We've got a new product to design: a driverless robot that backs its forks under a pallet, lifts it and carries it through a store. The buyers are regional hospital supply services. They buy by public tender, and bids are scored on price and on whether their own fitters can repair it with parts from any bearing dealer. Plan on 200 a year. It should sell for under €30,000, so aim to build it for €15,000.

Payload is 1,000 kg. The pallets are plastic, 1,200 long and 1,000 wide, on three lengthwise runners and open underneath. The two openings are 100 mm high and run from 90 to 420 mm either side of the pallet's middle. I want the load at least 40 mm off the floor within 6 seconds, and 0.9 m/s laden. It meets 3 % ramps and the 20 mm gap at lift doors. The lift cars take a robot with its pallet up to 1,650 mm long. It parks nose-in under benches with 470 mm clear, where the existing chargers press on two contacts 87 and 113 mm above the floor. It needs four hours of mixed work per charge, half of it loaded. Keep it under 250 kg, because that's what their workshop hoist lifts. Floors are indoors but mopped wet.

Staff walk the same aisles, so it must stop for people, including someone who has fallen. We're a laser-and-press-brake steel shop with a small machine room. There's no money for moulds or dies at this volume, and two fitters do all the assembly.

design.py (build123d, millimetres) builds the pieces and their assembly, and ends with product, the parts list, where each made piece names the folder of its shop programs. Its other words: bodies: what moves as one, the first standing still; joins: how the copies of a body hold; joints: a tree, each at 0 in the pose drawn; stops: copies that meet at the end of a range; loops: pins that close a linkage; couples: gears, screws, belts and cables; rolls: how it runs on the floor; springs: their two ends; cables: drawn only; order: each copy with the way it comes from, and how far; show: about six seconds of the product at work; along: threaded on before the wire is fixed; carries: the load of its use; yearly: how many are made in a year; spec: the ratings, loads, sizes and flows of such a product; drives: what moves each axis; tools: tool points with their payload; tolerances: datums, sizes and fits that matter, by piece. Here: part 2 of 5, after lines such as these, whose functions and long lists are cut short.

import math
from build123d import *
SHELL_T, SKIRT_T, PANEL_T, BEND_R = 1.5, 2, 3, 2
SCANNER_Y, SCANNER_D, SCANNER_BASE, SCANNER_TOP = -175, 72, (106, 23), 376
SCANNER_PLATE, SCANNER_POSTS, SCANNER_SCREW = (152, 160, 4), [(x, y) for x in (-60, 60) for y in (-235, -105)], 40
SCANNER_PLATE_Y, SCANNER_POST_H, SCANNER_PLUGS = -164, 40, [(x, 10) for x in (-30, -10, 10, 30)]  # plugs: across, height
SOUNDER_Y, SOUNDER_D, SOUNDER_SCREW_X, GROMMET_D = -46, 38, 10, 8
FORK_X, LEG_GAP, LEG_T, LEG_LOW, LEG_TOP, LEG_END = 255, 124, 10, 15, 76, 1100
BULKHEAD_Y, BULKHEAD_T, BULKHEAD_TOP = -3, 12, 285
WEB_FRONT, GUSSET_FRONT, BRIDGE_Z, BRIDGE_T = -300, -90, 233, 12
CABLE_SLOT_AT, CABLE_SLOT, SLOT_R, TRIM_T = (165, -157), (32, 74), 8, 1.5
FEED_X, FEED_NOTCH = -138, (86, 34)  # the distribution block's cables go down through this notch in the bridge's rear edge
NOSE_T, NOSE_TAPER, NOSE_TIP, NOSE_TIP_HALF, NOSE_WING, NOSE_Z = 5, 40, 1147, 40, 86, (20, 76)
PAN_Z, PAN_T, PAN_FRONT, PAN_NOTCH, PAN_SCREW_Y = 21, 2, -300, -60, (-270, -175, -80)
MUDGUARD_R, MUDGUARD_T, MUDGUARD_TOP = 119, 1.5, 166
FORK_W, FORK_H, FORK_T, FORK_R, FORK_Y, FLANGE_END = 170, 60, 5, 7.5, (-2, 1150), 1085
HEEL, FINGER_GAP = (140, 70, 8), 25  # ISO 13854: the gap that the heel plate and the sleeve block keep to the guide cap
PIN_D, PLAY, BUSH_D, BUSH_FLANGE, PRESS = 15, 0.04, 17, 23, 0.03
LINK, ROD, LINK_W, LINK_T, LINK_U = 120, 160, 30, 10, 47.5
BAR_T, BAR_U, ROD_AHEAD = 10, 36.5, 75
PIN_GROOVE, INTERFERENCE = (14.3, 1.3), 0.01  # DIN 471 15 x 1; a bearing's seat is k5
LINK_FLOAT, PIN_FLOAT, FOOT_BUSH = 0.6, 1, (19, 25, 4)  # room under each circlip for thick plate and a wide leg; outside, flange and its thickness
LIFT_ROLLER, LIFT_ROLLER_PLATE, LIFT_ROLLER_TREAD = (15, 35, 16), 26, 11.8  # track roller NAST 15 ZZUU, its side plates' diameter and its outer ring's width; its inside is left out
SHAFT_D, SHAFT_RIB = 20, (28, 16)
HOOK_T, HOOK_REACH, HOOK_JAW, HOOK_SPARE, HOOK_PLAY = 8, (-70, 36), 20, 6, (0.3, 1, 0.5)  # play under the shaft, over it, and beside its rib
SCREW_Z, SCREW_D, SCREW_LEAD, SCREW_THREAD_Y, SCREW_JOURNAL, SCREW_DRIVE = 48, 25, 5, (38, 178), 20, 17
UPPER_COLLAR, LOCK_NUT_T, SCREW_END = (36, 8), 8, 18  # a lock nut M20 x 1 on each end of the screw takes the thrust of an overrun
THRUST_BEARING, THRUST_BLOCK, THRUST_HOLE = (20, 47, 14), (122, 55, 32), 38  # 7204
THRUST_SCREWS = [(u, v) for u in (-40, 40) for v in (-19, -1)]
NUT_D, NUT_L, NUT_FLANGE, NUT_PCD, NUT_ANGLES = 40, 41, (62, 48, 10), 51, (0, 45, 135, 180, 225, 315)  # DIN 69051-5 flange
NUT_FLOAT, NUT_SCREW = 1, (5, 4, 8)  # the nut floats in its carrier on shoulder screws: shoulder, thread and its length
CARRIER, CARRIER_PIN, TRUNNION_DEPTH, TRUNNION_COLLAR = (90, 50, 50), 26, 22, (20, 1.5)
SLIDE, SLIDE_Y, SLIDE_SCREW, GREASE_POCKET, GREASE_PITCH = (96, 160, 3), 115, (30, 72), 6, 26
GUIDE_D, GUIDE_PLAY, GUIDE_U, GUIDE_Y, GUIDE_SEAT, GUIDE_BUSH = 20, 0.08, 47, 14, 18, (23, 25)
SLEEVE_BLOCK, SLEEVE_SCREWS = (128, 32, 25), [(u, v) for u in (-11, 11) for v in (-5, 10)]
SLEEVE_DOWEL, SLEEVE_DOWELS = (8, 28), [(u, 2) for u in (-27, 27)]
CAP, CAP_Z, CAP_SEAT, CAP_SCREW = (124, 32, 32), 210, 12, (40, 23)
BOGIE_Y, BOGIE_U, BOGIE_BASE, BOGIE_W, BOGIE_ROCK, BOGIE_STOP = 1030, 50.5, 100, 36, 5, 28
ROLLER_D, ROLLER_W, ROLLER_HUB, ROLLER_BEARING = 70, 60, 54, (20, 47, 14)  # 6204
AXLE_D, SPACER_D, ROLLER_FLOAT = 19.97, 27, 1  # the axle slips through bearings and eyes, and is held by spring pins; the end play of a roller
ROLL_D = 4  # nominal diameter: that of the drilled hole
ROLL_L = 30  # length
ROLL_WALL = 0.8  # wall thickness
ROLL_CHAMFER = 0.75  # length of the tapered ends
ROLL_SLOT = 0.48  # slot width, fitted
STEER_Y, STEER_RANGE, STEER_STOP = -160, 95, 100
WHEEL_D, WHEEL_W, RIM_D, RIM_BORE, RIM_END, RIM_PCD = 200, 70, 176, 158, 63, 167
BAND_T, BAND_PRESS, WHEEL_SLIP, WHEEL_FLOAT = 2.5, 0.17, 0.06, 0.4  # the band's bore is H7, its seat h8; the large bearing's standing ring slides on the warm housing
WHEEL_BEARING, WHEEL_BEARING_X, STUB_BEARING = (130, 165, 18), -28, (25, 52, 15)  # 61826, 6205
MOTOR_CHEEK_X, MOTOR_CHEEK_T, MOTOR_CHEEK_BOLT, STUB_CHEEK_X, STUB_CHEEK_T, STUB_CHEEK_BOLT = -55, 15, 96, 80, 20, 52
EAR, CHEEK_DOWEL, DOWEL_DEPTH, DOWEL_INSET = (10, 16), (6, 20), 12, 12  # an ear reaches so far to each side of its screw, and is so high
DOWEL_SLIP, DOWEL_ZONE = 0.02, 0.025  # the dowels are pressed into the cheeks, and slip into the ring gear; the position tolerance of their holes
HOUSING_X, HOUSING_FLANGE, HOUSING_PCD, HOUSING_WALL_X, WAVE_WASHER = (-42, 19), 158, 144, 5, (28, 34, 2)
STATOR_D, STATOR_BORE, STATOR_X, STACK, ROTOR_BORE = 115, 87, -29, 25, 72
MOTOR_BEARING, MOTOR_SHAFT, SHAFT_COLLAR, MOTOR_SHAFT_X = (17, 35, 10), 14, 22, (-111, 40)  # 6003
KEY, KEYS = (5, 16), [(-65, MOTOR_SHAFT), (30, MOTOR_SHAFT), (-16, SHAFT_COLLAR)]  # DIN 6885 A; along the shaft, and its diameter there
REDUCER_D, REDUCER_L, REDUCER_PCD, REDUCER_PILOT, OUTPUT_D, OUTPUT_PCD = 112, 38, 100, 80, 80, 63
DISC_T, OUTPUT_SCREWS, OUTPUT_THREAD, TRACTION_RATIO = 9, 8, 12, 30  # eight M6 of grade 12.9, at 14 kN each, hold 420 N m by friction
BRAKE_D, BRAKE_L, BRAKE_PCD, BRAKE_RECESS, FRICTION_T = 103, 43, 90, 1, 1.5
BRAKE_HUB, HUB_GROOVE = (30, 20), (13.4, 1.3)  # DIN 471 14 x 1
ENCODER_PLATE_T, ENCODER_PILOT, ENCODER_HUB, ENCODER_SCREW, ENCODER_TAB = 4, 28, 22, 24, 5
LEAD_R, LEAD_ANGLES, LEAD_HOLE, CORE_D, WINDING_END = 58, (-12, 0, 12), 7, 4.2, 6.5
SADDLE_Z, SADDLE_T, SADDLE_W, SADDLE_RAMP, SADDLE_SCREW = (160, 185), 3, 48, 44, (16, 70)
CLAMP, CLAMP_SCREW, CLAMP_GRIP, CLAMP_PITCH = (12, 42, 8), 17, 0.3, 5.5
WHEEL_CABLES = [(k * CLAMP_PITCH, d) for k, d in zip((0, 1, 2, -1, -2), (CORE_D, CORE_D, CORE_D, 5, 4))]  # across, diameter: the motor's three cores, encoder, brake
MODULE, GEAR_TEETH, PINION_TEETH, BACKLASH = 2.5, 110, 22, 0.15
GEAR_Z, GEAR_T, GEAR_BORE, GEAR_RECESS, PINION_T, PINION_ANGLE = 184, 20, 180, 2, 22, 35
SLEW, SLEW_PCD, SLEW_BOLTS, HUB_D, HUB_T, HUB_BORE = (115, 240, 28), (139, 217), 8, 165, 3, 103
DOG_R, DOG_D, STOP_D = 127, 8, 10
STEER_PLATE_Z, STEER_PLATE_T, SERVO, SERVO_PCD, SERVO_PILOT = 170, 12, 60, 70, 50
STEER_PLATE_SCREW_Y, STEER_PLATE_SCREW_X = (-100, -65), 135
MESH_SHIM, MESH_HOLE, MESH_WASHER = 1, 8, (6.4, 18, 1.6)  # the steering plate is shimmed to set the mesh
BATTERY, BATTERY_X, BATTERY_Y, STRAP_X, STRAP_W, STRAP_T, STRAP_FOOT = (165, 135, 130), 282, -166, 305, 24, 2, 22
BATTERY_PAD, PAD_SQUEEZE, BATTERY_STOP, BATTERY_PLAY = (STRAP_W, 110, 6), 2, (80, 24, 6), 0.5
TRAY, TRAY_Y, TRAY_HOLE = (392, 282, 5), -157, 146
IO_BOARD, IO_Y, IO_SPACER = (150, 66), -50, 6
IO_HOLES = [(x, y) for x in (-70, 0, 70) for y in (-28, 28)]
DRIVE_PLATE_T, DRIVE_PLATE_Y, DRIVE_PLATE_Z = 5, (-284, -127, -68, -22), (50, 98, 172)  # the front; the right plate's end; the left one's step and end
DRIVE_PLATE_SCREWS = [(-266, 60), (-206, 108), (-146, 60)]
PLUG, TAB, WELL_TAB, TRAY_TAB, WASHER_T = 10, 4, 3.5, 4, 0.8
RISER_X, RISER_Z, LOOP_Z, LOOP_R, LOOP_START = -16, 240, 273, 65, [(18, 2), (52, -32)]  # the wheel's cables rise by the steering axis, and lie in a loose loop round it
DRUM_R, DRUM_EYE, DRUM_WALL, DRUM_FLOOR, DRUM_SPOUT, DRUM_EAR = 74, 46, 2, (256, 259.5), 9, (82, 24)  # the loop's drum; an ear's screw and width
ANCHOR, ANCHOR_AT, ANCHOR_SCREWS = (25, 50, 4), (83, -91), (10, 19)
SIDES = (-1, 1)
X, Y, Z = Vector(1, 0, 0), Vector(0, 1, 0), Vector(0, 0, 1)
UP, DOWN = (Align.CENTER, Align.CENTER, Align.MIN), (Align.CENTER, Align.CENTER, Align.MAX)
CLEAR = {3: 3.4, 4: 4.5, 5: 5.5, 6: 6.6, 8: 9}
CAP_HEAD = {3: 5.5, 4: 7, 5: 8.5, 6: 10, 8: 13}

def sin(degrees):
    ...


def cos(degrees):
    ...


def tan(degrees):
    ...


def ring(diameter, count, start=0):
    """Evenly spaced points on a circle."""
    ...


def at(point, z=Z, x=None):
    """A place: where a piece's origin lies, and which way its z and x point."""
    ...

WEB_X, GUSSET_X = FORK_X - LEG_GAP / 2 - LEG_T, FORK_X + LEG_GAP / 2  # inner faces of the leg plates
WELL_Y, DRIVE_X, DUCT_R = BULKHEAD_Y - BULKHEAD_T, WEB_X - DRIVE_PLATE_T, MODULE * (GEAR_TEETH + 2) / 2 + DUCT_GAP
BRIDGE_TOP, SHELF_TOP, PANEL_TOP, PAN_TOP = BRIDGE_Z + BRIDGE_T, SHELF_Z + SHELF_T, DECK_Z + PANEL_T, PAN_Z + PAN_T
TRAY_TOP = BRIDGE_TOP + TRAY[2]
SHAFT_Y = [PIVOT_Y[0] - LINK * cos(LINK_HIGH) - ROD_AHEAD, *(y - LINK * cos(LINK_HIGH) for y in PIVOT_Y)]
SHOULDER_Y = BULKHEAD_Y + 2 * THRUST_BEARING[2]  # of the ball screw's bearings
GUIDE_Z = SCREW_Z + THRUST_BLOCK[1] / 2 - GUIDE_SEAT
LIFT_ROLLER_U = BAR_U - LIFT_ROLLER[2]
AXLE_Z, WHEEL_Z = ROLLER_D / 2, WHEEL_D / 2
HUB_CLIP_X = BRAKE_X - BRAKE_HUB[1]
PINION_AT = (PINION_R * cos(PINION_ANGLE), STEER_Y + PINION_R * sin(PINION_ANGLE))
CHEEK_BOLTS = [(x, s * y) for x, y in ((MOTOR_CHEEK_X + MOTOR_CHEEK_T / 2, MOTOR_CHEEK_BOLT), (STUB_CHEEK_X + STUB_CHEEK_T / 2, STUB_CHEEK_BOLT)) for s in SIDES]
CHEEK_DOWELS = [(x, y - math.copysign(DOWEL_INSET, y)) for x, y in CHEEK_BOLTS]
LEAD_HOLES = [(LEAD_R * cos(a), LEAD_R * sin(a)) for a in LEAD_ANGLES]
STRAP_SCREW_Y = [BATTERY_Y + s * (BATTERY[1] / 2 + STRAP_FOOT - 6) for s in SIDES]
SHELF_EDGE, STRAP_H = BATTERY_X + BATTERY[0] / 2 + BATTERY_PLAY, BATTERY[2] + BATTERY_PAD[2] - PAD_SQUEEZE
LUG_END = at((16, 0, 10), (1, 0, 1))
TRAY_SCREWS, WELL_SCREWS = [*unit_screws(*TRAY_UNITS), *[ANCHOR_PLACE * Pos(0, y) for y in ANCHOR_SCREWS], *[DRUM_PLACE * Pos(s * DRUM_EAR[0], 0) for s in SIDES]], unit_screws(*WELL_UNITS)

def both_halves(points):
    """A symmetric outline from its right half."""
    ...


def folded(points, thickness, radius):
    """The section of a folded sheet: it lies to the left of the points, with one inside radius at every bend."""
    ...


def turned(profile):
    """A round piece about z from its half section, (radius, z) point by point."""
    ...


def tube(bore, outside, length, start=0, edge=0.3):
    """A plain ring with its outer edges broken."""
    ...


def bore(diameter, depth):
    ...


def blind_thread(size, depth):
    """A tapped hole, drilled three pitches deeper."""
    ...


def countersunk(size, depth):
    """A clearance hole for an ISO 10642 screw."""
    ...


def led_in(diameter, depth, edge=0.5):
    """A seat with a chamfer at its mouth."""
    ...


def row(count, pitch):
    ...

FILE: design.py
def make_belly_pan():
    """It closes the well from below, round the mudguard."""
    with BuildPart() as pan:
        with BuildSketch():
            Polygon(*both_halves([(WEB_X - 1, WELL_Y - 1), (WEB_X - 1, PAN_NOTCH - 2), (WEB_X + LEG_T, PAN_NOTCH - 2), (WEB_X + LEG_T, PAN_FRONT)])[::-1], align=None)
            fillet(vertices(), 3)
            with Locations((0, STEER_Y)):
                Circle(MUDGUARD_R, mode=Mode.SUBTRACT)
            with Locations(*[(s * (WEB_X + LEG_T / 2), y) for s in SIDES for y in PAN_SCREW_Y]):
                Circle(CLEAR[5] / 2, mode=Mode.SUBTRACT)
        extrude(amount=PAN_T, dir=Z)
    return pan.part


def make_mudguard():
    """It stands round the swivelling wheel, and keeps what the tyre throws off from the power gear."""
    with BuildPart() as guard:
        add(tube(2 * MUDGUARD_R, 2 * (MUDGUARD_R + MUDGUARD_T), MUDGUARD_TOP - PAN_TOP, edge=0))
    return guard.part


# Lift


def make_fork():
    """The underside of its top lies on z = 0."""
    half, flat = FORK_W / 2, FORK_W / 2 - FORK_T - FORK_R - 1
    with BuildPart() as fork:
        extrude(Plane.XZ.offset(-FORK_Y[0]) * folded(both_halves([(half, FORK_T), (half, FORK_T - FORK_H)])[::-1], FORK_T, FORK_R), FLANGE_END - FORK_Y[0], dir=Y)
        with BuildSketch():
            Polygon(*both_halves([(NOSE_TIP_HALF, FORK_Y[1]), (flat, LEG_END + 4), (flat, FLANGE_END)])[::-1], align=None)
            fillet(vertices().group_by(Axis.Y)[-1], 15)
        extrude(amount=FORK_T, dir=Z)
        with BuildSketch(Plane.YZ):
            Polygon((FLANGE_END - 60, FORK_T - FORK_H), (FLANGE_END, FORK_T - FORK_H), (FLANGE_END, -30), align=None)
        extrude(amount=half, both=True, mode=Mode.SUBTRACT)
        with BuildSketch():
            with Locations(*[(s * GUIDE_U, FORK_Y[0]) for s in SIDES]):
                SlotCenterToCenter(2 * (GUIDE_Y - FORK_Y[0]), GUIDE_D + 2, rotation=90)  # open to the heel, so that the limit switches see only the sleeve block
        extrude(amount=FORK_T, mode=Mode.SUBTRACT)
        with Locations(*[(u, GUIDE_Y + v, FORK_T) for u, v in SLEEVE_DOWELS]):
            led_in(SLEEVE_DOWEL[0], FORK_T)
        with Locations(*[at((u, GUIDE_Y + v, 0), -Z) for u, v in SLEEVE_SCREWS]):
            countersunk(5, FORK_T)
    return fork.part


def make_fork_hook():
    """A lifting shaft runs in its slot, and stands at the origin when the fork is raised."""
    (mouth, back), top = HOOK_REACH, LIFT_ROLLER[1] / 2
    under, over = (SHAFT_D / 2 + play for play in HOOK_PLAY[:2])
    low = under + HOOK_JAW
    with BuildPart() as hook:
        with BuildSketch():
            Polygon((mouth, -under - HOOK_JAW / 2), (-HOOK_JAW, -low), (back - 8, -low), (back, 8 - low), (back, top), (mouth, top), align=None)
            with Locations((mouth, (over - under) / 2)):
                SlotCenterToCenter(2 * (HOOK_SPARE - mouth), over + under, mode=Mode.SUBTRACT)
            Polygon((mouth, -under - 2), (mouth + 6, -under), (mouth, -under), align=None, mode=Mode.SUBTRACT)
        extrude(amount=HOOK_T)
    return hook.part


def make_heel_plate():
    """It stands on the fork, and stops the pallet short of the guide shafts."""
    with BuildPart() as plate:
        with BuildSketch():
            Rectangle(*HEEL[:2], align=(Align.CENTER, Align.MIN))
            fillet(vertices().group_by(Axis.Y)[-1], 8)
        extrude(amount=HEEL[2])
    return plate.part


def eyed_bar(length, width, thickness, eyes):
    """A bar with round ends from x = 0 to its length; eyes: the x and the diameter of each reamed hole, and the face (1 outer, -1 inner) that has its lead-in."""
    with BuildPart() as bar:
        with BuildSketch():
            with Locations((length / 2, 0)):
                SlotCenterToCenter(length, width)
        extrude(amount=thickness / 2, both=True)
        for x, diameter, face in eyes:
            with Locations(at((x, 0, face * thickness / 2), face * Z)):
                led_in(diameter, thickness)
    return bar.part


def make_lift_link():
    return eyed_bar(LINK, LINK_W, LINK_T, [(0, FOOT_BUSH[0], 1), (LINK, BUSH_D, -1)])


def make_push_rod():
    return eyed_bar(ROD, LINK_W, LINK_T, [(0, BUSH_D, -1), (ROD, BUSH_D, -1)])


def make_support_bar():
    return eyed_bar(SHAFT_Y[2] - SHAFT_Y[0], LINK_W, BAR_T, [(y - SHAFT_Y[0], PIN_D - PRESS, -1) for y in SHAFT_Y])


def make_bogie_plate():
    with BuildPart() as plate:
        add(eyed_bar(BOGIE_BASE, BOGIE_W, LINK_T, [(0, ROLLER_BEARING[0], -1), (BOGIE_BASE / 2, BUSH_D, 1), (BOGIE_BASE, ROLLER_BEARING[0], -1)]))
        with Locations(*[at((x, BOGIE_W / 2, 0), Y) for x in (0, BOGIE_BASE)]):
            bore(ROLL_D, BOGIE_W)
    return plate.part


def mirrored(half):
    """The half section of a round piece whose two ends are alike, from the points of its upper end."""
    return [(r, -z) for r, z in reversed(half)] + list(half)


def grooved_end(face, edge):
    """The end of a pin, from the face that its circlip lies on; DIN 471 asks for a land of 1.1 behind the groove."""
    r, (floor, width) = (PIN_D - PLAY) / 2, PIN_GROOVE
    land = face + width + 1.1
    return [(r, face), (floor / 2, face), (floor / 2, face + width), (r, face + width), (r, land), (r - edge, land + edge), (0, land + edge)]


def make_lifting_shaft():
    """The rib in its middle runs between the fork's hooks, and holds the fork sideways."""
    run, seat, (rib, wide) = (PIN_D - PLAY) / 2, PIN_D / 2, SHAFT_RIB
    with BuildPart() as shaft:
        add(turned(mirrored([(rib / 2, wide / 2 - 1), (rib / 2 - 1, wide / 2), (SHAFT_D / 2, wide / 2), (SHAFT_D / 2, LIFT_ROLLER_U), (seat, LIFT_ROLLER_U), (seat, BAR_U + BAR_T), (run, BAR_U + BAR_T),
                             *grooved_end(LINK_U + LINK_T + LINK_FLOAT, 0.5)])))
    return shaft.part


def make_pivot_pin():
    with BuildPart() as pin:
        add(turned(mirrored(grooved_end(LEG_GAP / 2 + LEG_T + PIN_FLOAT, 1))))
    return pin.part


def make_trunnion():
    seat, run, (collar, wide) = (PIN_D + PRESS) / 2, (PIN_D - PLAY) / 2, TRUNNION_COLLAR
    with BuildPart() as pin:
        add(turned([(0, -TRUNNION_DEPTH), (seat - 1, -TRUNNION_DEPTH), (seat, 1 - TRUNNION_DEPTH), (seat, 0), (collar / 2, 0), (collar / 2, wide), (run, wide),
                    *grooved_end(LINK_U + LINK_T + LINK_FLOAT - CARRIER[0] / 2, 0.5)]))
    return pin.part


def make_thrust_block():
    """The face that lies on the bulkhead is z = 0, and y points down."""
    w, h, t = THRUST_BLOCK
    with BuildPart() as block:
        Box(w, h, t, align=UP)
        with Locations(at((0, 0, 0), -Z)):
            led_in(THRUST_BEARING[1], 2 * THRUST_BEARING[2])
            bore(THRUST_HOLE, t)
        with Locations(*[at((u, -v, 0), -Z) for u, v in THRUST_SCREWS]):
            blind_thread(6, 15)
        with Locations(*[at((s * GUIDE_U, -h / 2, GUIDE_Y - BULKHEAD_Y), -Y) for s in SIDES]):
            led_in(GUIDE_D, GUIDE_SEAT)
    return block.part


def make_lower_collar():
    """It is clamped between the bearings and the screw's shoulder, stops the nut, and nearly closes the thrust block's hole."""
    inner, r, length = SCREW_JOURNAL / 2 + 0.02, THRUST_HOLE / 2 - 0.5, SCREW_THREAD_Y[0] - SHOULDER_Y
    with BuildPart() as collar:
        add(turned([(inner + 0.5, 0), (14, 0), (14, 1), (r, 1), (r, length - 0.5), (r - 0.5, length), (inner, length), (inner, 0.5)]))
    return collar.part


def upper_collar_profile():
    inner, r, length = SCREW_JOURNAL / 2 + 0.02, UPPER_COLLAR[0] / 2, UPPER_COLLAR[1]
    return [(inner + 0.5, 0), (r - 0.5, 0), (r, 0.5), (r, length - 0.5), (r - 0.5, length), (inner, length), (inner, 0.5)]


def make_upper_collar():
    """A lock nut clamps it against the shoulder at the screw's free end, where it meets the ball nut inside the carrier."""
    with BuildPart() as collar:
        add(turned(upper_collar_profile()))
    return collar.part


def make_nut_carrier():
    """It rides on the slide plate, which takes the rods' downward push; the nut only presses on its face."""
    w, h, t = CARRIER
    with BuildPart() as carrier:
        Box(w, h, t, align=UP)
        with Locations(at((0, 0, 0), -Z)):
            led_in(NUT_D + 2 * NUT_FLOAT, t)
        with Locations(*[at((NUT_PCD / 2 * cos(a), NUT_PCD / 2 * sin(a), 0), -Z) for a in NUT_ANGLES]):
            blind_thread(NUT_SCREW[1], NUT_SCREW[2] + 2)
        with Locations(*[at((s * w / 2, 0, CARRIER_PIN), s * X) for s in SIDES]):
            led_in(PIN_D, w / 2)
    return carrier.part


def make_slide_plate():
    with BuildPart() as plate:
        with BuildSketch():
            RectangleRounded(*SLIDE[:2], 4)
            with GridLocations(GREASE_PITCH, GREASE_PITCH, 3, 5):
                Circle(GREASE_POCKET / 2, mode=Mode.SUBTRACT)
        extrude(amount=SLIDE[2])
        with Locations(*[(s * SLIDE_SCREW[0], SLIDE_SCREW[1], SLIDE[2]) for s in SIDES]):
            countersunk(3, SLIDE[2])
    return plate.part


def make_sleeve_block():
    with BuildPart() as block:
        Box(*SLEEVE_BLOCK, align=UP)
        with Locations(*[at((s * GUIDE_U, 0, 0), -Z) for s in SIDES]):
            led_in(GUIDE_BUSH[0], SLEEVE_BLOCK[2])
        with Locations(*[at((u, v, 0), -Z) for u, v in SLEEVE_SCREWS]):
            blind_thread(5, 13)
        with Locations(*[at((u, v, 0), -Z) for u, v in SLEEVE_DOWELS]):
            bore(SLEEVE_DOWEL[0], SLEEVE_BLOCK[2])
    return block.part


def make_guide_cap():
    with BuildPart() as cap:
        Box(*CAP, align=UP)
        with Locations(*[at((s * GUIDE_U, GUIDE_Y - BULKHEAD_Y - CAP[1] / 2, 0), -Z) for s in SIDES]):
            led_in(GUIDE_D, CAP_SEAT)
        with Locations(*[at((s * CAP_SCREW[0], -CAP[1] / 2, CAP_SCREW[1]), -Y) for s in SIDES]):
            blind_thread(8, 16)
    return cap.part


def make_guide_shaft():
    with BuildPart() as shaft:
        add(tube(0, GUIDE_D - GUIDE_PLAY, CAP_Z + CAP_SEAT - GUIDE_Z, edge=1))
    return shaft.part


# Free wheels


def roller_axle_profile():
    r, end = AXLE_D / 2, BOGIE_U + LINK_T
    return mirrored([(r, end - 1), (r - 1, end), (0, end)])


def make_roller_axle():
    """Its two pins set the bogie plates apart, so that nothing presses on the bearings."""
    with BuildPart() as axle:
        add(turned(roller_axle_profile()))
        with Locations(*[at((AXLE_D / 2, 0, s * (BOGIE_U + LINK_T / 2)), X) for s in SIDES]):
            bore(ROLL_D, AXLE_D)
    return axle.part


def axle_sleeve(length):
    with BuildPart() as sleeve:
        add(tube(ROLLER_BEARING[0] + 0.2, SPACER_D, length, edge=0.5))
    return sleeve.part


def make_roller_spacer():
    return axle_sleeve(BOGIE_U - (ROLLER_W + ROLLER_FLOAT) / 2)


def make_distance_tube():
    """It lies between the inner rings of a roller's bearings."""
    return axle_sleeve(ROLLER_W - 2 * ROLLER_BEARING[2])


# Steer-drive unit. The round pieces of the wheel are built along z, with z = 0 in the middle of the tyre.


def involute_gear(teeth):
    """The outline of a spur gear of 20 degrees, with a tooth on +x."""
    pitch = MODULE * teeth / 2
    base, root, tip = pitch * cos(20), pitch - 1.25 * MODULE, pitch + MODULE

    def flank(radius, side, turn):
        roll = math.acos(min(base / radius, 1))
        half = (math.pi * MODULE / 2 - BACKLASH) / (2 * pitch) + tan(20) - math.radians(20) - math.tan(roll) + roll
        return (radius * math.cos(turn + side * half), radius * math.sin(turn + side * half))

    start, edges = max(root, base), []
    for k in range(teeth):
        turn, step = 2 * math.pi * k / teeth, 2 * math.pi / teeth
        for side in SIDES:
            edges.append(Edge.make_three_point_arc(*(flank(r, side, turn) for r in (start, (start + tip) / 2, tip))))
            if root < base:
                edges.append(Edge.make_line(flank(root, side, turn), flank(base, side, turn)))
        edges.append(Edge.make_line(flank(tip, -1, turn), flank(tip, 1, turn)))
        edges.append(Edge.make_line(flank(root, 1, turn), flank(root, -1, turn + step)))
    return Face(Wire.combine(edges)[0])


GEAR_PROFILE = [(GEAR_BORE / 2, 0), (MODULE * (GEAR_TEETH + 2) / 2, 0), (MODULE * (GEAR_TEETH + 2) / 2, GEAR_T), (SLEW[1] / 2 + 0.55, GEAR_T), (SLEW[1] / 2 + 0.05, GEAR_T - 0.5),
                (SLEW[1] / 2 + 0.05, GEAR_T - GEAR_RECESS), (GEAR_BORE / 2, GEAR_T - GEAR_RECESS)]
PINION_PROFILE = [(MOTOR_SHAFT / 2 + 0.5, 0), (MODULE * (PINION_TEETH + 2) / 2, 0), (MODULE * (PINION_TEETH + 2) / 2, PINION_T), (MOTOR_SHAFT / 2, PINION_T), (MOTOR_SHAFT / 2, 0.5)]


def dowel_hole(play=0):
    """Blind and reamed, for a cheek's dowel."""
    bore(CHEEK_DOWEL[0] + play, DOWEL_DEPTH)
    bore(CHEEK_DOWEL[0] - 0.25, DOWEL_DEPTH + 2)


def make_ring_gear():
    with BuildPart() as gear:
        extrude(involute_gear(GEAR_TEETH), GEAR_T, dir=Z)
        with Locations((0, 0, GEAR_T)):
            led_in(SLEW[1] + 0.1, GEAR_RECESS)
            bore(GEAR_BORE, GEAR_T)
        with Locations(*[(x, y, GEAR_T) for x, y in (*ring(SLEW_PCD[1], SLEW_BOLTS), *CHEEK_BOLTS)]):
            bore(8, GEAR_T)  # M8
        with Locations(*[at((x, y, 0), -Z) for x, y in CHEEK_DOWELS]):
            dowel_hole(DOWEL_SLIP)
        with Locations((0, -DOG_R, GEAR_T)):
            bore(DOG_D - PRESS, GEAR_T)
    return gear.part


def make_pinion():
    with BuildPart() as pinion:
        extrude(involute_gear(PINION_TEETH), PINION_T, dir=Z)
        with Locations(at((0, 0, 0), -Z)):
            led_in(MOTOR_SHAFT, PINION_T)
        Box(MOTOR_SHAFT / 2 + 2.3, KEY[0], PINION_T, align=(Align.MIN, Align.CENTER, Align.MIN), mode=Mode.SUBTRACT)  # DIN 6885 keyway
    return pinion.part


def make_slew_hub():
    """It centres the slewing ring in the bridge, and leads the wheel's cables up."""
    r, inner, top = SLEW[0] / 2 - 0.03, HUB_BORE / 2, HUB_T + BRIDGE_T
    with BuildPart() as hub:
        add(turned([(inner + 2, -4), (r - 0.5, -4), (r, -3.5), (r, 0), (HUB_D / 2, 0), (HUB_D / 2, HUB_T), (r, HUB_T), (r, top - 1), (r - 1, top), (inner + 3, top), (inner, top - 3), (inner, -2)]))
        with Locations(*[(x, y, HUB_T) for x, y in ring(SLEW_PCD[0], SLEW_BOLTS, 22.5)]):
            bore(CLEAR[8], HUB_T)
    return hub.part


def cheek_blank(foot, radius, bolt, thickness, hole, stock=0):
    """A cheek as the laser cuts it, from the corners of its lower right side, with stock on its top edge."""
    top, (reach, high) = GEAR_Z - WHEEL_Z, EAR
    with BuildPart() as blank:
        with BuildSketch():
            Polygon(*both_halves([*foot, (bolt - reach, top - high), (bolt + reach, top - high), (bolt + reach, top + stock)]), align=None)
            fillet(vertices().filter_by(lambda v: v.Y < top - high - 1), radius)
            fillet(vertices().filter_by(lambda v: abs(v.Y - top + high) < 0.1 and abs(v.X) < bolt), 2)
            Circle(hole / 2, mode=Mode.SUBTRACT)
        extrude(amount=thickness)
    return blank.part


def cheek_top(bolt, thickness):
    """The holes in a cheek's milled top edge: two dowels place it on the ring gear, and two screws hold it from below."""
    for s in SIDES:
        with Locations(at((s * bolt, GEAR_Z - WHEEL_Z, thickness / 2), Y)):
            bore(CLEAR[8], EAR[1])
        with Locations(at((s * (bolt - DOWEL_INSET), GEAR_Z - WHEEL_Z, thickness / 2), Y)):
            dowel_hole()


def motor_cheek_blank(stock=0):
    return cheek_blank([(35, -84), (MOTOR_CHEEK_BOLT - EAR[0], -40)], 40, MOTOR_CHEEK_BOLT, MOTOR_CHEEK_T, 28, stock)


def make_motor_cheek():
    """The brake's friction plate lies in a milled recess of its face at z = 0."""
    recess = HOUSING_X[0] - MOTOR_CHEEK_X
    with BuildPart() as cheek:
        add(motor_cheek_blank())
        with Locations((0, 0, MOTOR_CHEEK_T)):
            bore(HOUSING_FLANGE + 0.1, MOTOR_CHEEK_T - recess)
            with Locations(*ring(HOUSING_PCD, 6, 30)):
                bore(CLEAR[6], MOTOR_CHEEK_T)
            with Locations(*ring(BRAKE_PCD, 3, 90)):
                bore(5, MOTOR_CHEEK_T)  # M5
            with Locations(*LEAD_HOLES):
                bore(LEAD_HOLE, MOTOR_CHEEK_T)
        with Locations((0, 0, recess)):
            led_in(MOTOR_BEARING[1], MOTOR_BEARING[2])
        with Locations(at((0, 0, 0), -Z)):
            bore(BRAKE_D + 0.1, BRAKE_RECESS)
        cheek_top(MOTOR_CHEEK_BOLT, MOTOR_CHEEK_T)
        with Locations(*[at((s * SADDLE_SCREW[0], SADDLE_SCREW[1], 0), -Z) for s in SIDES]):
            blind_thread(4, 7)
    return cheek.part


RAMP = at((MOTOR_CHEEK_X, 0, SADDLE_Z[1]), (-1, 0, 1), (1, 0, 1)) * Pos(0, 0, SADDLE_T)  # the saddle's top at its bend; x points up the slope
CLAMP_PLACE = RAMP * Pos(SADDLE_RAMP - CLAMP[0] / 2, 0)


def make_cable_saddle():
    """It leads the wheel's cables over the tyre, toward the steering axis."""
    low, bend = SADDLE_Z
    section = [(MOTOR_CHEEK_X, low), (MOTOR_CHEEK_X, bend), (MOTOR_CHEEK_X + SADDLE_RAMP * cos(45), bend + SADDLE_RAMP * sin(45))]
    with BuildPart() as saddle:
        extrude(Plane.XZ * folded(section, SADDLE_T, SADDLE_T), SADDLE_W / 2, both=True)
        with Locations(*[at((MOTOR_CHEEK_X, s * SADDLE_SCREW[0], WHEEL_Z + SADDLE_SCREW[1]), X) for s in SIDES]):
            bore(CLEAR[4], SADDLE_T)
        with Locations(at((MOTOR_CHEEK_X, 0, WHEEL_Z + HOUSING_PCD / 2), X)):
            bore(CAP_HEAD[6] + 1, SADDLE_T)
        with Locations(*[CLAMP_PLACE * Pos(0, s * CLAMP_SCREW) for s in SIDES]):
            bore(3, SADDLE_T)  # M3
    return saddle.part


def make_cable_clamp():
    with BuildPart() as clamp:
        with BuildSketch():
            RectangleRounded(*CLAMP[:2], 2)
            with GridLocations(0, 2 * CLAMP_SCREW, 1, 2):
                Circle(CLEAR[3] / 2, mode=Mode.SUBTRACT)
        extrude(amount=CLAMP[2])
        with BuildSketch(Plane.YZ):
            for across, d in WHEEL_CABLES:
                with Locations((across, 0)):
                    Rectangle(CLAMP_PITCH, 2 * (d - CLAMP_GRIP))
        extrude(amount=CLAMP[0], both=True, mode=Mode.SUBTRACT)
    return clamp.part


def make_cable_anchor():
    """An angle on the tray; the second clamp holds the end of the cables' loop against its face at y = 0."""
    foot, high, wall = ANCHOR
    with BuildPart() as anchor:
        with BuildSketch(Plane.YZ):
            Polygon((0, 0), (foot, 0), (foot, wall), (wall, wall), (wall, high), (0, high), align=None)
        extrude(amount=CLAMP[0] / 2, both=True)
        with Locations(*[(0, y, wall) for y in ANCHOR_SCREWS]):
            bore(CLEAR[3], wall)
        with Locations(*[at((0, 0, LOOP_Z - TRAY_TOP + s * CLAMP_SCREW), -Y) for s in SIDES]):
            bore(3, wall)  # M3
    return anchor.part


def make_cable_drum():
    """The loop of the wheel's cables slides on its smooth floor, under the scanner plate, and leaves by its spout for the anchor's clamp. It stands on the tray at z = 0."""
    (under, floor), high, outside = (z - TRAY_TOP for z in DRUM_FLOOR), SCANNER_POST_H - 0.5, DRUM_R + DRUM_WALL
    spout, from_axis = (0, ANCHOR_AT[1] - STEER_Y - 2.5), (Align.MIN, Align.CENTER)
    with BuildPart() as drum:
        with BuildSketch(Plane.XY.offset(TRAY_TAB)):
            Circle(outside)
            with Locations(spout):
                Rectangle(outside, DRUM_SPOUT + 2 * DRUM_WALL, align=from_axis)
        extrude(amount=high - TRAY_TAB)
        with BuildSketch():
            RectangleRounded(2 * (DRUM_EAR[0] + 5), DRUM_EAR[1], 4)
        extrude(amount=TRAY_TAB)
        with BuildSketch(Plane.XY.offset(floor)):
            Circle(DRUM_R)
            with Locations(spout):
                Rectangle(outside, DRUM_SPOUT, align=from_axis)
            fillet(vertices().filter_by(lambda v: v.Y > DRUM_EYE and 0 < v.X < DRUM_R), 1.2)
        extrude(amount=high, mode=Mode.SUBTRACT)
        Cylinder(DRUM_R, under, align=UP, mode=Mode.SUBTRACT)
        Cylinder(DRUM_EYE, high, align=UP, mode=Mode.SUBTRACT)
        fillet(drum.edges().filter_by(GeomType.CIRCLE).filter_by(lambda e: abs(e.radius - DRUM_EYE) < 0.1), 1.5)
        with Locations(*[(s * DRUM_EAR[0], 0, TRAY_TAB) for s in SIDES]):
            bore(CLEAR[3], TRAY_TAB)
    return drum.part


def stub_cheek_blank(stock=0):
    return cheek_blank([(30, -42), (STUB_CHEEK_BOLT - EAR[0], 0)], 25, STUB_CHEEK_BOLT, STUB_CHEEK_T, STUB_BEARING[1] - 6, stock)


def make_stub_cheek():
    """The bearing's outer ring slides in its seat, and the shoulder leaves the wheel its end float."""
    with BuildPart() as cheek:
        add(stub_cheek_blank())
        with Locations(at((0, 0, 0), -Z)):
            led_in(STUB_BEARING[1], STUB_BEARING[2] + WHEEL_FLOAT)
        cheek_top(STUB_CHEEK_BOLT, STUB_CHEEK_T)
    return cheek.part


WASHER_SEAT = HOUSING_WALL_X + MOTOR_BEARING[2] + WAVE_WASHER[2]  # a wave washer preloads the motor's bearings

HOUSING_PROFILE = [
    (64, HOUSING_X[0]), (HOUSING_FLANGE / 2 - 0.5, HOUSING_X[0]), (HOUSING_FLANGE / 2, HOUSING_X[0] + 0.5), (HOUSING_FLANGE / 2, WHEEL_BEARING_X - 2), (68, WHEEL_BEARING_X - 2), (68, WHEEL_BEARING_X),
    ((WHEEL_BEARING[0] - WHEEL_SLIP) / 2, WHEEL_BEARING_X), ((WHEEL_BEARING[0] - WHEEL_SLIP) / 2, WHEEL_BEARING_X + 20), (64, WHEEL_BEARING_X + 24), (64, HOUSING_X[1] - 1), (63, HOUSING_X[1]),
    (REDUCER_PILOT / 2 + 0.02, HOUSING_X[1]), (REDUCER_PILOT / 2 + 0.02, HOUSING_X[1] - 1), (13, HOUSING_X[1] - 1), (13, WASHER_SEAT), (MOTOR_BEARING[1] / 2, WASHER_SEAT),
    (MOTOR_BEARING[1] / 2, HOUSING_WALL_X + 0.5), (MOTOR_BEARING[1] / 2 + 0.5, HOUSING_WALL_X), (STATOR_D / 2 - 1.5, HOUSING_WALL_X), (STATOR_D / 2 - 1.5, STATOR_X + STACK),
    (STATOR_D / 2 + 0.03, STATOR_X + STACK), (STATOR_D / 2 + 0.03, STATOR_X - 4), (STATOR_D / 2 + 1, STATOR_X - 5), (64, STATOR_X - 5)]


def make_motor_housing():
    with BuildPart() as housing:
        add(turned(HOUSING_PROFILE))
        with Locations(*[(x, y, WHEEL_BEARING_X - 2) for x, y in ring(HOUSING_PCD, 6, 30)]):
            bore(6, WHEEL_BEARING_X - 2 - HOUSING_X[0])  # M6
        with Locations(*[(x, y, HOUSING_X[1]) for x, y in ring(REDUCER_PCD, 6)]):
            bore(5, HOUSING_X[1] - HOUSING_WALL_X)  # M5
    return housing.part


def motor_shaft_profile(grooved=True):
    """The brake's hub lies between the bearing seat's shoulder and a circlip."""
    (rear, front), end, seat, collar = MOTOR_SHAFT_X, MOTOR_SHAFT / 2 - 0.015, (MOTOR_BEARING[0] + INTERFERENCE) / 2, SHAFT_COLLAR / 2
    a, b = HOUSING_X[0] - MOTOR_BEARING[2] - 1, HOUSING_WALL_X + MOTOR_BEARING[2] + 1
    floor, behind = HUB_GROOVE[0] / 2, HUB_CLIP_X - HUB_GROOVE[1]
    groove = [(end, behind), (floor, behind), (floor, HUB_CLIP_X), (end, HUB_CLIP_X)] if grooved else []
    return [(0, rear), (end - 0.5, rear), (end, rear + 0.5), *groove, (end, MOTOR_CHEEK_X), (seat - 0.5, MOTOR_CHEEK_X), (seat, a), (seat, HOUSING_X[0]), (collar - 0.5, HOUSING_X[0]), (collar, HOUSING_X[0] + 1),
            (collar, HOUSING_WALL_X), (seat, HOUSING_WALL_X), (seat, b - 0.5), (seat - 0.5, b), (end, b), (end, front - 0.5), (end - 0.5, front), (0, front)]


def make_motor_shaft():
    with BuildPart() as shaft:
        add(turned(motor_shaft_profile()))
        for z, diameter in KEYS:
            with BuildSketch(Plane.YZ.offset(diameter / 2 - 3)):
                with Locations((0, z)):
                    SlotOverall(KEY[1], KEY[0], rotation=90)
            extrude(amount=4, mode=Mode.SUBTRACT)
    return shaft.part


def rotor_hub_profile():
    r, inner, start, end = ROTOR_BORE / 2 - 0.03, (SHAFT_COLLAR - PRESS) / 2, STATOR_X - 2, STATOR_X + STACK + 2
    return [(inner + 0.5, start), (r - 0.5, start), (r, start + 0.5), (r, end), (r + 2, end), (r + 2, end + 3), (inner + 0.5, end + 3), (inner, end + 2.5), (inner, start + 0.5)]


def make_rotor_hub():
    with BuildPart() as hub:
        add(turned(rotor_hub_profile()))
        Box(SHAFT_COLLAR / 2 + 2.3, KEY[0], 4 * STACK, align=(Align.MIN, Align.CENTER, Align.CENTER), mode=Mode.SUBTRACT)  # DIN 6885 keyway
    return hub.part


def rim_profile():
    """The tyre's steel band is pressed on against a shoulder, and the large bearing is pressed in from the same side."""
    half, band, lip, seat, floor = WHEEL_W / 2, (RIM_D + BAND_PRESS) / 2, RIM_D / 2 + 1.5, (WHEEL_BEARING[1] - INTERFERENCE) / 2, WHEEL_BEARING_X + WHEEL_BEARING[2]
    return [(seat + 1, -half), (band - 1, -half), (band, 1 - half), (band, half), (lip, half), (lip, RIM_END - 0.5), (lip - 0.5, RIM_END), (RIM_BORE / 2 + 0.5, RIM_END),
            (RIM_BORE / 2, RIM_END - 0.5), (RIM_BORE / 2, floor), (seat, floor), (seat, 1 - half)]


def make_wheel_rim():
    with BuildPart() as rim:
        add(turned(rim_profile()))
        with Locations(*[(x, y, RIM_END) for x, y in ring(RIM_PCD, 6)]):
            blind_thread(5, 12)
    return rim.part


def wheel_disc_profile():
    """It centres and carries the reducer's planet carrier, whose flange is bolted into its recess. A groove for DIN 471 25 x 1.2 follows the bearing."""
    pilot, spigot, face, stub, clip = OUTPUT_D / 2 + 0.02, RIM_BORE / 2 - 0.03, RIM_END + DISC_T, (STUB_BEARING[0] + INTERFERENCE) / 2, STUB_CHEEK_X + STUB_BEARING[2]
    return [(0, RIM_END), (pilot, RIM_END), (pilot, RIM_END - 2.5), (pilot + 0.5, RIM_END - 3), (spigot - 0.5, RIM_END - 3), (spigot, RIM_END - 2.5), (spigot, RIM_END), (RIM_D / 2, RIM_END), (RIM_D / 2, face - 0.5), (RIM_D / 2 - 0.5, face),
            (16, face), (16, STUB_CHEEK_X), (stub, STUB_CHEEK_X), (stub, clip), (23.9 / 2, clip), (23.9 / 2, clip + 1.3), (stub, clip + 1.3), (stub, clip + 3.5), (stub - 0.5, clip + 4), (0, clip + 4)]


def make_wheel_disc():
    with BuildPart() as disc:
        add(turned(wheel_disc_profile()))
        with Locations(*[(x, y, RIM_END + DISC_T) for x, y in ring(RIM_PCD, 6)]):
            bore(CLEAR[5], DISC_T)
        with Locations(*[(x, y, RIM_END + DISC_T) for x, y in ring(OUTPUT_PCD, OUTPUT_SCREWS)]):
            bore(CLEAR[6], DISC_T)
    return disc.part


def make_encoder_plate():
    with BuildPart() as plate:
        with BuildSketch():
            Circle(BRAKE_D / 2 + 1)
            Circle((ENCODER_PILOT + 0.2) / 2, mode=Mode.SUBTRACT)  # it centres the encoder's case, and passes over its hub
            with Locations(*ring(BRAKE_PCD, 3, 90)):
                Circle(CLEAR[5] / 2, mode=Mode.SUBTRACT)
            with GridLocations(0, 2 * ENCODER_SCREW, 1, 2):
                Circle(3 / 2, mode=Mode.SUBTRACT)  # M3
        extrude(amount=ENCODER_PLATE_T)
    return plate.part


SERVO_SCREWS = [(PINION_AT[0] + x, PINION_AT[1] + y) for x, y in ring(SERVO_PCD, 4, 45)]


def make_steering_plate():
    with BuildPart() as plate:
        with BuildSketch():
            Polygon((WEB_X, WELL_Y - MESH_SHIM), (96, WELL_Y - MESH_SHIM), (96, -84), (118, -112), (WEB_X, -112), align=None)
            with Locations(PINION_AT):
                Circle(SERVO_PILOT / 2 + 0.1, mode=Mode.SUBTRACT)
        extrude(amount=STEER_PLATE_T)
        with Locations(*[(x, y, STEER_PLATE_T) for x, y in SERVO_SCREWS]):
            countersunk(5, STEER_PLATE_T)
        with Locations(*[at((WEB_X, y, STEER_PLATE_T / 2), X) for y in STEER_PLATE_SCREW_Y], at((STEER_PLATE_SCREW_X, WELL_Y - MESH_SHIM, STEER_PLATE_T / 2), Y)):
            blind_thread(6, 12)
    return plate.part


# Carriers of the electrics


def make_tray():
    with BuildPart() as tray:
        with BuildSketch():
            with Locations((0, TRAY_Y)):
                RectangleRounded(*TRAY[:2], 8)
            with Locations((0, STEER_Y)):
                RectangleRounded(TRAY_HOLE, 80, 10, mode=Mode.SUBTRACT)
                RectangleRounded(96, TRAY_HOLE, 10, mode=Mode.SUBTRACT)
            with Locations(*[(s * CABLE_SLOT_AT[0], CABLE_SLOT_AT[1]) for s in SIDES]):
                RectangleRounded(110, CABLE_SLOT[1] + 4, SLOT_R, mode=Mode.SUBTRACT)
            with Locations((FEED_X + FEED_NOTCH[0] / 2 + 8, WELL_Y)):
                RectangleRounded(2 * FEED_NOTCH[0], 2 * FEED_NOTCH[1] + 4, SLOT_R, align=(Align.MAX, Align.CENTER), mode=Mode.SUBTRACT)
            with Locations(*SCANNER_POSTS):
                Circle(CLEAR[5] / 2, mode=Mode.SUBTRACT)
            with Locations(*[(p.position.X, p.position.Y) for p in TRAY_SCREWS], *[(x, IO_Y + y) for x, y in IO_HOLES]):
                Circle(3 / 2, mode=Mode.SUBTRACT)  # M3
        extrude(amount=TRAY[2])
    return tray.part


def drive_plate(side, rear):
    """It carries one side's drives, passes their heat to the leg plate, and slides out of the well toward the nose. rear: the corners of its rear end, from below."""
    with BuildPart() as plate:
        with BuildSketch():
            Polygon((DRIVE_PLATE_Y[0], DRIVE_PLATE_Z[-1]), (DRIVE_PLATE_Y[0], DRIVE_PLATE_Z[0]), *rear, align=None)
            fillet(vertices(), 4)
            with Locations(*[(p.position.Y, p.position.Z) for p in WELL_SCREWS if abs(p.position.X - side * DRIVE_X) < 0.1]):
                Circle(4 / 2, mode=Mode.SUBTRACT)  # M4
            with Locations(*DRIVE_PLATE_SCREWS):
                Circle(5 / 2, mode=Mode.SUBTRACT)  # M5
        extrude(amount=DRIVE_PLATE_T)
    return plate.part


def make_left_drive_plate():
    (*_, step, end), (low, middle, top) = DRIVE_PLATE_Y, DRIVE_PLATE_Z
    return drive_plate(-1, [(step, low), (step, middle), (end, middle), (end, top)])


def make_right_drive_plate():
    return drive_plate(1, [(DRIVE_PLATE_Y[1], z) for z in DRIVE_PLATE_Z[::2]])


def make_scanner_plate():
    """Its underside is the smooth roof of the cable drum."""
    with BuildPart() as plate:
        with BuildSketch():
            with Locations((0, SCANNER_PLATE_Y)):
                RectangleRounded(*SCANNER_PLATE[:2], 8)
            with Locations(*SCANNER_POSTS):
                Circle(CLEAR[5] / 2, mode=Mode.SUBTRACT)
        extrude(amount=SCANNER_PLATE[2])
        with Locations(*[at((j * SCANNER_SCREW, SCANNER_Y + k * SCANNER_SCREW, 0), -Z) for j in SIDES for k in SIDES]):
            countersunk(5, SCANNER_PLATE[2])
    return plate.part


def make_battery_strap():
    half, top = BATTERY[1] / 2 + BATTERY_PLAY + STRAP_T, STRAP_H + STRAP_T
    with BuildPart() as strap:
        extrude(Plane.XZ * folded(both_halves([(half, top), (half, STRAP_T), (BATTERY[1] / 2 + STRAP_FOOT + 1, STRAP_T)])[::-1], STRAP_T, BEND_R), STRAP_W / 2, both=True)
        with Locations(*[(y - BATTERY_Y, 0, STRAP_T) for y in STRAP_SCREW_Y]):
            bore(CLEAR[5], STRAP_T)
    return strap.part


# Standard parts


def screw_blank(size, length, head):
    r, tip = size / 2, min(0.12 * size, 0.6)
    return turned([(0, -length), (r - tip, -length), (r, tip - length), *head])


def keyed(blank, across, top, depth):
    """A screw with its hexagon socket."""
    with BuildPart() as screw:
        add(blank)
        with BuildSketch(Plane.XY.offset(top)):
            RegularPolygon(across / 2, 6, major_radius=False)
        extrude(amount=-depth, mode=Mode.SUBTRACT)
    return screw.part


def cap_screw(size, length):  # ISO 4762
    r = CAP_HEAD[size] / 2
    return keyed(screw_blank(size, length, [(size / 2, 0), (r, 0), (r, 0.9 * size), (r - 0.1 * size, size), (0, size)]), {3: 2.5, 4: 3, 5: 4, 6: 5, 8: 6}[size], size, 0.55 * size)


def button_screw(size, length):  # ISO 7380
    r, high = {3: 5.7, 4: 7.6, 5: 9.5, 8: 14}[size] / 2, 0.55 * size
    return keyed(screw_blank(size, length, [(size / 2, 0), (r, 0), (r, 0.15 * high), (0.9 * r, 0.4 * high), (0.68 * r, 0.78 * high), (0.42 * r, high), (0, high)]), {3: 2, 4: 2.5, 5: 3, 8: 5}[size], high, 0.6 * high)


def flat_screw(size, length):  # ISO 10642
    return keyed(screw_blank(size, length, [(size / 2, -0.62 * size), (1.12 * size, 0), (0, 0)]), {3: 2, 4: 2.5, 5: 3, 8: 5}[size], 0, 0.4 * size)


def make_hexagon_screw():  # ISO 4017 M6 x 20
    with BuildPart() as screw:
        add(screw_blank(6, 20, [(3, 0), (0, 0)]))
        add(hexagon(10, 4, 0))
    return screw.part


def make_shoulder_screw():
    """Its shoulder seats on z = 0, and its head just clears the ball nut's flange."""
    shoulder, size, length = NUT_SCREW
    neck = NUT_FLANGE[2] + 0.05
    return keyed(screw_blank(size, length, [(size / 2, 0), (shoulder / 2, 0), (shoulder / 2, neck), (4.5, neck), (4.5, neck + 3.6), (4.1, neck + 4), (0, neck + 4)]), 2.5, neck + 4, 2.5)


def dowel(size, length):  # ISO 2338
    return tube(0, size, length, edge=size / 10)


def make_roll_pin():
    with BuildPart() as pin:
        with Locations((0, 0, -ROLL_L / 2)):
            Cylinder(ROLL_D / 2, ROLL_L)
            chamfer(pin.edges().filter_by(GeomType.CIRCLE), ROLL_CHAMFER, 0.5 * ROLL_WALL)
            Cylinder(ROLL_D / 2 - ROLL_WALL, ROLL_L, mode=Mode.SUBTRACT)
        with Locations((0, -ROLL_D / 2, -ROLL_L / 2)):
            Box(ROLL_SLOT, ROLL_D, ROLL_L, mode=Mode.SUBTRACT)
    return pin.part


def make_tapping_screw():
    return turned([(0, -13), (0.35, -13), (1.75, -10.2), (1.75, 0), (3.3, 0), (3.3, 1.7), (2.25, 2.9), (0, 2.9)])


def hexagon(across, high, hole, start=0):
    with BuildPart() as nut:
        with BuildSketch(Plane.XY.offset(start)):
            RegularPolygon(across / 2, 6, major_radius=False)
            if hole:
                Circle(hole / 2, mode=Mode.SUBTRACT)
        extrude(amount=high)
    return nut.part


def inner_ring(bore_d, outside, width):
    return tube(bore_d, bore_d + 0.32 * (outside - bore_d), width, edge=0)


def outer_ring(bore_d, outside, width):
    return tube(bore_d + 0.32 * (outside - bore_d) + 0.4, outside, width)


def circlip(groove, outside, thickness):  # DIN 471
    with BuildPart() as clip:
        with BuildSketch():
            Circle(outside / 2)
            with Locations((0, -outside / 2)):
                RectangleRounded(8, 3.6, 1)
            Circle(groove / 2, mode=Mode.SUBTRACT)
            Rectangle(1.6, outside, align=(Align.CENTER, Align.MAX), mode=Mode.SUBTRACT)
        extrude(amount=thickness)
    return clip.part


def make_wave_washer():
    """It lies on z = 0, and presses 0.2 into the bearing's outer ring."""
    inside, outside, high = WAVE_WASHER
    wave = [(x, (high - 0.2) * (k % 2)) for k, (x, _) in enumerate(row(7, outside / 4), 1)]
    with BuildPart() as washer:
        with BuildSketch(Plane.XZ):
            with BuildLine():
                under, over = (Spline(*[(x, z + lift) for x, z in wave], tangents=[X, X]) for lift in (0, 0.4))
                Line(under @ 0, over @ 0)
                Line(under @ 1, over @ 1)
            make_face()
        extrude(amount=outside, both=True)
        add(tube(inside, outside, 2 * high, -1, edge=0), mode=Mode.INTERSECT)
    return washer.part


def make_flanged_bush():
    """The flange lies above z = 0, the body below."""
    return turned([(PIN_D / 2, -8), (BUSH_D / 2 - 0.3, -8), (BUSH_D / 2, -7.4), (BUSH_D / 2, 0), (BUSH_FLANGE / 2, 0), (BUSH_FLANGE / 2, 0.9), (PIN_D / 2, 0.9)])


def make_foot_bush():
    """Its flange, above z = 0, fills the gap to the leg plate."""
    r, flange, high = FOOT_BUSH[0] / 2, FOOT_BUSH[1] / 2, FOOT_BUSH[2]
    return turned([(PIN_D / 2 + 0.8, -LINK_T), (r - 0.5, -LINK_T), (r, 0.5 - LINK_T), (r, 0), (flange, 0), (flange, high - 0.8), (flange - 0.8, high), (PIN_D / 2 + 0.8, high), (PIN_D / 2, high - 0.8), (PIN_D / 2, 0.8 - LINK_T)])


def make_key():
    with BuildPart() as key:
        with BuildSketch():
            SlotOverall(KEY[1], KEY[0])
        extrude(amount=KEY[0])
    return key.part


def make_lamp():
    with BuildPart() as lamp:
        add(turned([(0, 0), (2.9, 0), (2.9, 1), (2.5, 1), (2.5, 6.1), (0, 6.1)]))
        with Locations((0, 0, 6.1)):
            Sphere(2.5)
        with GridLocations(2.54, 0, 2, 1):
            Box(0.5, 0.5, 4, align=DOWN)
    return lamp.part


def make_weld_stud():
    return turned([(0, 0), (4, 0), (4, 0.8), (1.5, 0.8), (1.5, 11.7), (1.2, 12), (0, 12)])


def clinch_nut(size, shank, body, high):
    return turned([(size / 2, -0.9), (shank / 2, -0.9), (shank / 2, 0), (body / 2, 0), (body / 2, high), (size / 2, high)])


def make_cable_lug():
    """Its barrel stands at 45 degrees, toward +x."""
    with BuildPart() as lug:
        with BuildSketch():
            SlotCenterToCenter(4, 9)
            with Locations((-2, 0)):
                Circle(4.3 / 2, mode=Mode.SUBTRACT)
        extrude(amount=WASHER_T)
        with Locations(LUG_END):
            Cylinder(4, 14, align=DOWN)
        split(bisect_by=Plane.XY)
    return lug.part


def make_grommet():
    groove = GROMMET_D / 2
    return turned([(2.2, -1.5), (groove + 1, -1.5), (groove + 1.5, 0), (groove, 0), (groove, PANEL_T), (groove + 1.5, PANEL_T), (groove + 1, PANEL_T + 1.5), (2.2, PANEL_T + 1.5)])


def make_lead_bush():
    """Its lip lies below z = 0."""
    inner, r, wall = CORE_D / 2 + 0.1, LEAD_HOLE / 2, HOUSING_X[0] - MOTOR_CHEEK_X
    return turned([(inner, -1.5), (r + 1.5, -1.5), (r + 1.5, 0), (r, 0), (r, wall), (inner, wall)])


def edge_trim(size, plate):
    """It lines an opening for cables in a plate that lies on z = 0."""
    w, h = size
    with BuildPart() as trim:
        with BuildSketch(Plane.XY.offset(-TRIM_T), Plane.XY.offset(plate)):
            RectangleRounded(w + 2 * TRIM_T, h + 2 * TRIM_T, SLOT_R + TRIM_T)
        extrude(amount=TRIM_T)
        with BuildSketch():
            RectangleRounded(w, h, SLOT_R)
        extrude(amount=plate)
        with BuildSketch():
            RectangleRounded(w - 2 * TRIM_T, h - 2 * TRIM_T, SLOT_R - TRIM_T)
        extrude(amount=2 * plate, both=True, mode=Mode.SUBTRACT)
    return trim.part


def make_notch_trim():
    with BuildPart() as trim:
        add(edge_trim((FEED_NOTCH[0], 2 * FEED_NOTCH[1]), BRIDGE_T))
        split(bisect_by=Plane.XZ)
    return trim.part


def cable_clip(height, opening):
    """A self-adhesive clip; the cable runs along x, at this height over the wall."""
    with BuildPart() as clip:
        with BuildSketch():
            RectangleRounded(16, 16, 2)
        extrude(amount=1.5)
        with BuildSketch(Plane.YZ):
            Rectangle(4, height, align=(Align.CENTER, Align.MIN))
            with Locations((0, height)):
                Circle(opening / 2 + 1.2)
                Circle(opening / 2, mode=Mode.SUBTRACT)
                Rectangle(0.8, opening, align=(Align.CENTER, Align.MIN), mode=Mode.SUBTRACT)
        extrude(amount=3, both=True)
    return clip.part


def make_scanner_post():
    with BuildPart() as post:
        add(hexagon(8, SCANNER_POST_H, 0))
        Cylinder(2.5, 14, align=DOWN)
        with Locations((0, 0, SCANNER_POST_H)):
            bore(5, 12)
    return post.part


# Bought units of the drives


def keyway(shaft, start, length):
    with Locations((0, 0, start)):
        Cylinder(shaft / 2, length, align=UP, mode=Mode.SUBTRACT)
        Box(shaft / 2 + 2.3, KEY[0], length, align=(Align.MIN, Align.CENTER, Align.MIN), mode=Mode.SUBTRACT)


def make_stator():
    with BuildPart() as stack:
        add(tube(STATOR_BORE, STATOR_D, STACK, STATOR_X, edge=0))
        with Locations((0, 0, STATOR_X)), PolarLocations(STATOR_BORE / 2, 24):
            Box(2.4, 1.2, STACK, align=UP, mode=Mode.SUBTRACT)
    return stack.part


def make_windings():
    with BuildPart() as windings:
        for start in (STATOR_X - WINDING_END, STATOR_X + STACK):
            add(tube(STATOR_BORE + 2.6, STATOR_D - 5.6, WINDING_END, start, edge=1.5))
        with Locations(*[Rot(0, 0, a) * Pos(LEAD_R - 3, 0, STATOR_X - WINDING_END + 1) for a in LEAD_ANGLES]):
            Box(12, 6, 4, align=DOWN)  # the three cores are potted in here
    return windings.part


def make_rotor():
    with BuildPart() as rotor:
        add(tube(ROTOR_BORE, STATOR_BORE - 1.2, STACK + 4, STATOR_X - 2, edge=0))
        with Locations((0, 0, STATOR_X - 2)), PolarLocations(STATOR_BORE / 2, 14):
            Box(7, 0.6, STACK + 4, align=UP, mode=Mode.SUBTRACT)
    return rotor.part


def make_reducer_case():
    a, b = HOUSING_X[1], HOUSING_X[1] + REDUCER_L
    with BuildPart() as case:
        add(turned([(15, a - 1), (REDUCER_PILOT / 2, a - 1), (REDUCER_PILOT / 2, a), (REDUCER_D / 2, a), (REDUCER_D / 2, b - 1), (REDUCER_D / 2 - 1, b), (OUTPUT_D / 2 + 0.1, b), (OUTPUT_D / 2 + 0.1, a + 6), (15, a + 6)]))
        with Locations(*[(x, y, b) for x, y in ring(REDUCER_PCD, 6)]):
            bore(CLEAR[5], REDUCER_L)
            bore(9.5, 7)
    return case.part


def make_reducer_sun():
    with BuildPart() as sun:
        add(tube(0, 26, 24, HOUSING_X[1] - 1))
        keyway(MOTOR_SHAFT, HOUSING_X[1] - 1, 24)
    return sun.part


def make_reducer_output():
    start = HOUSING_X[1] + 6.2
    with BuildPart() as output:
        add(turned([(13.2, start), (OUTPUT_D / 2, start), (OUTPUT_D / 2, RIM_END - 0.5), (OUTPUT_D / 2 - 0.5, RIM_END), (0, RIM_END), (0, start + 18), (13.2, start + 18)]))
        with Locations(*[(x, y, RIM_END) for x, y in ring(OUTPUT_PCD, OUTPUT_SCREWS)]):
            bore(6, OUTPUT_THREAD)
    return output.part


def make_friction_plate():
    with BuildPart() as plate:
        with BuildSketch():
            Circle(BRAKE_D / 2)
            Circle(20, mode=Mode.SUBTRACT)
            with Locations(*ring(BRAKE_PCD, 3, 90)):
                Circle(5.3 / 2, mode=Mode.SUBTRACT)
        extrude(amount=-FRICTION_T)
    return plate.part


def make_brake_body():
    with BuildPart() as body:
        add(tube(31, BRAKE_D, BRAKE_L - 13.2, 13.2, edge=1))
        add(tube(31, BRAKE_D - 1, 6, 7, edge=0))
        with Locations(*ring(BRAKE_PCD, 3, 90)):
            Cylinder(4.5, 14, align=UP)
            Cylinder(5.3 / 2, BRAKE_L, align=UP, mode=Mode.SUBTRACT)
    return body.part


def make_brake_disc():
    with BuildPart() as disc:
        Cylinder(39, 7, align=UP)
        Cylinder(BRAKE_HUB[0] / 2, BRAKE_HUB[1], align=UP)
        keyway(MOTOR_SHAFT, 0, BRAKE_HUB[1])
    return disc.part
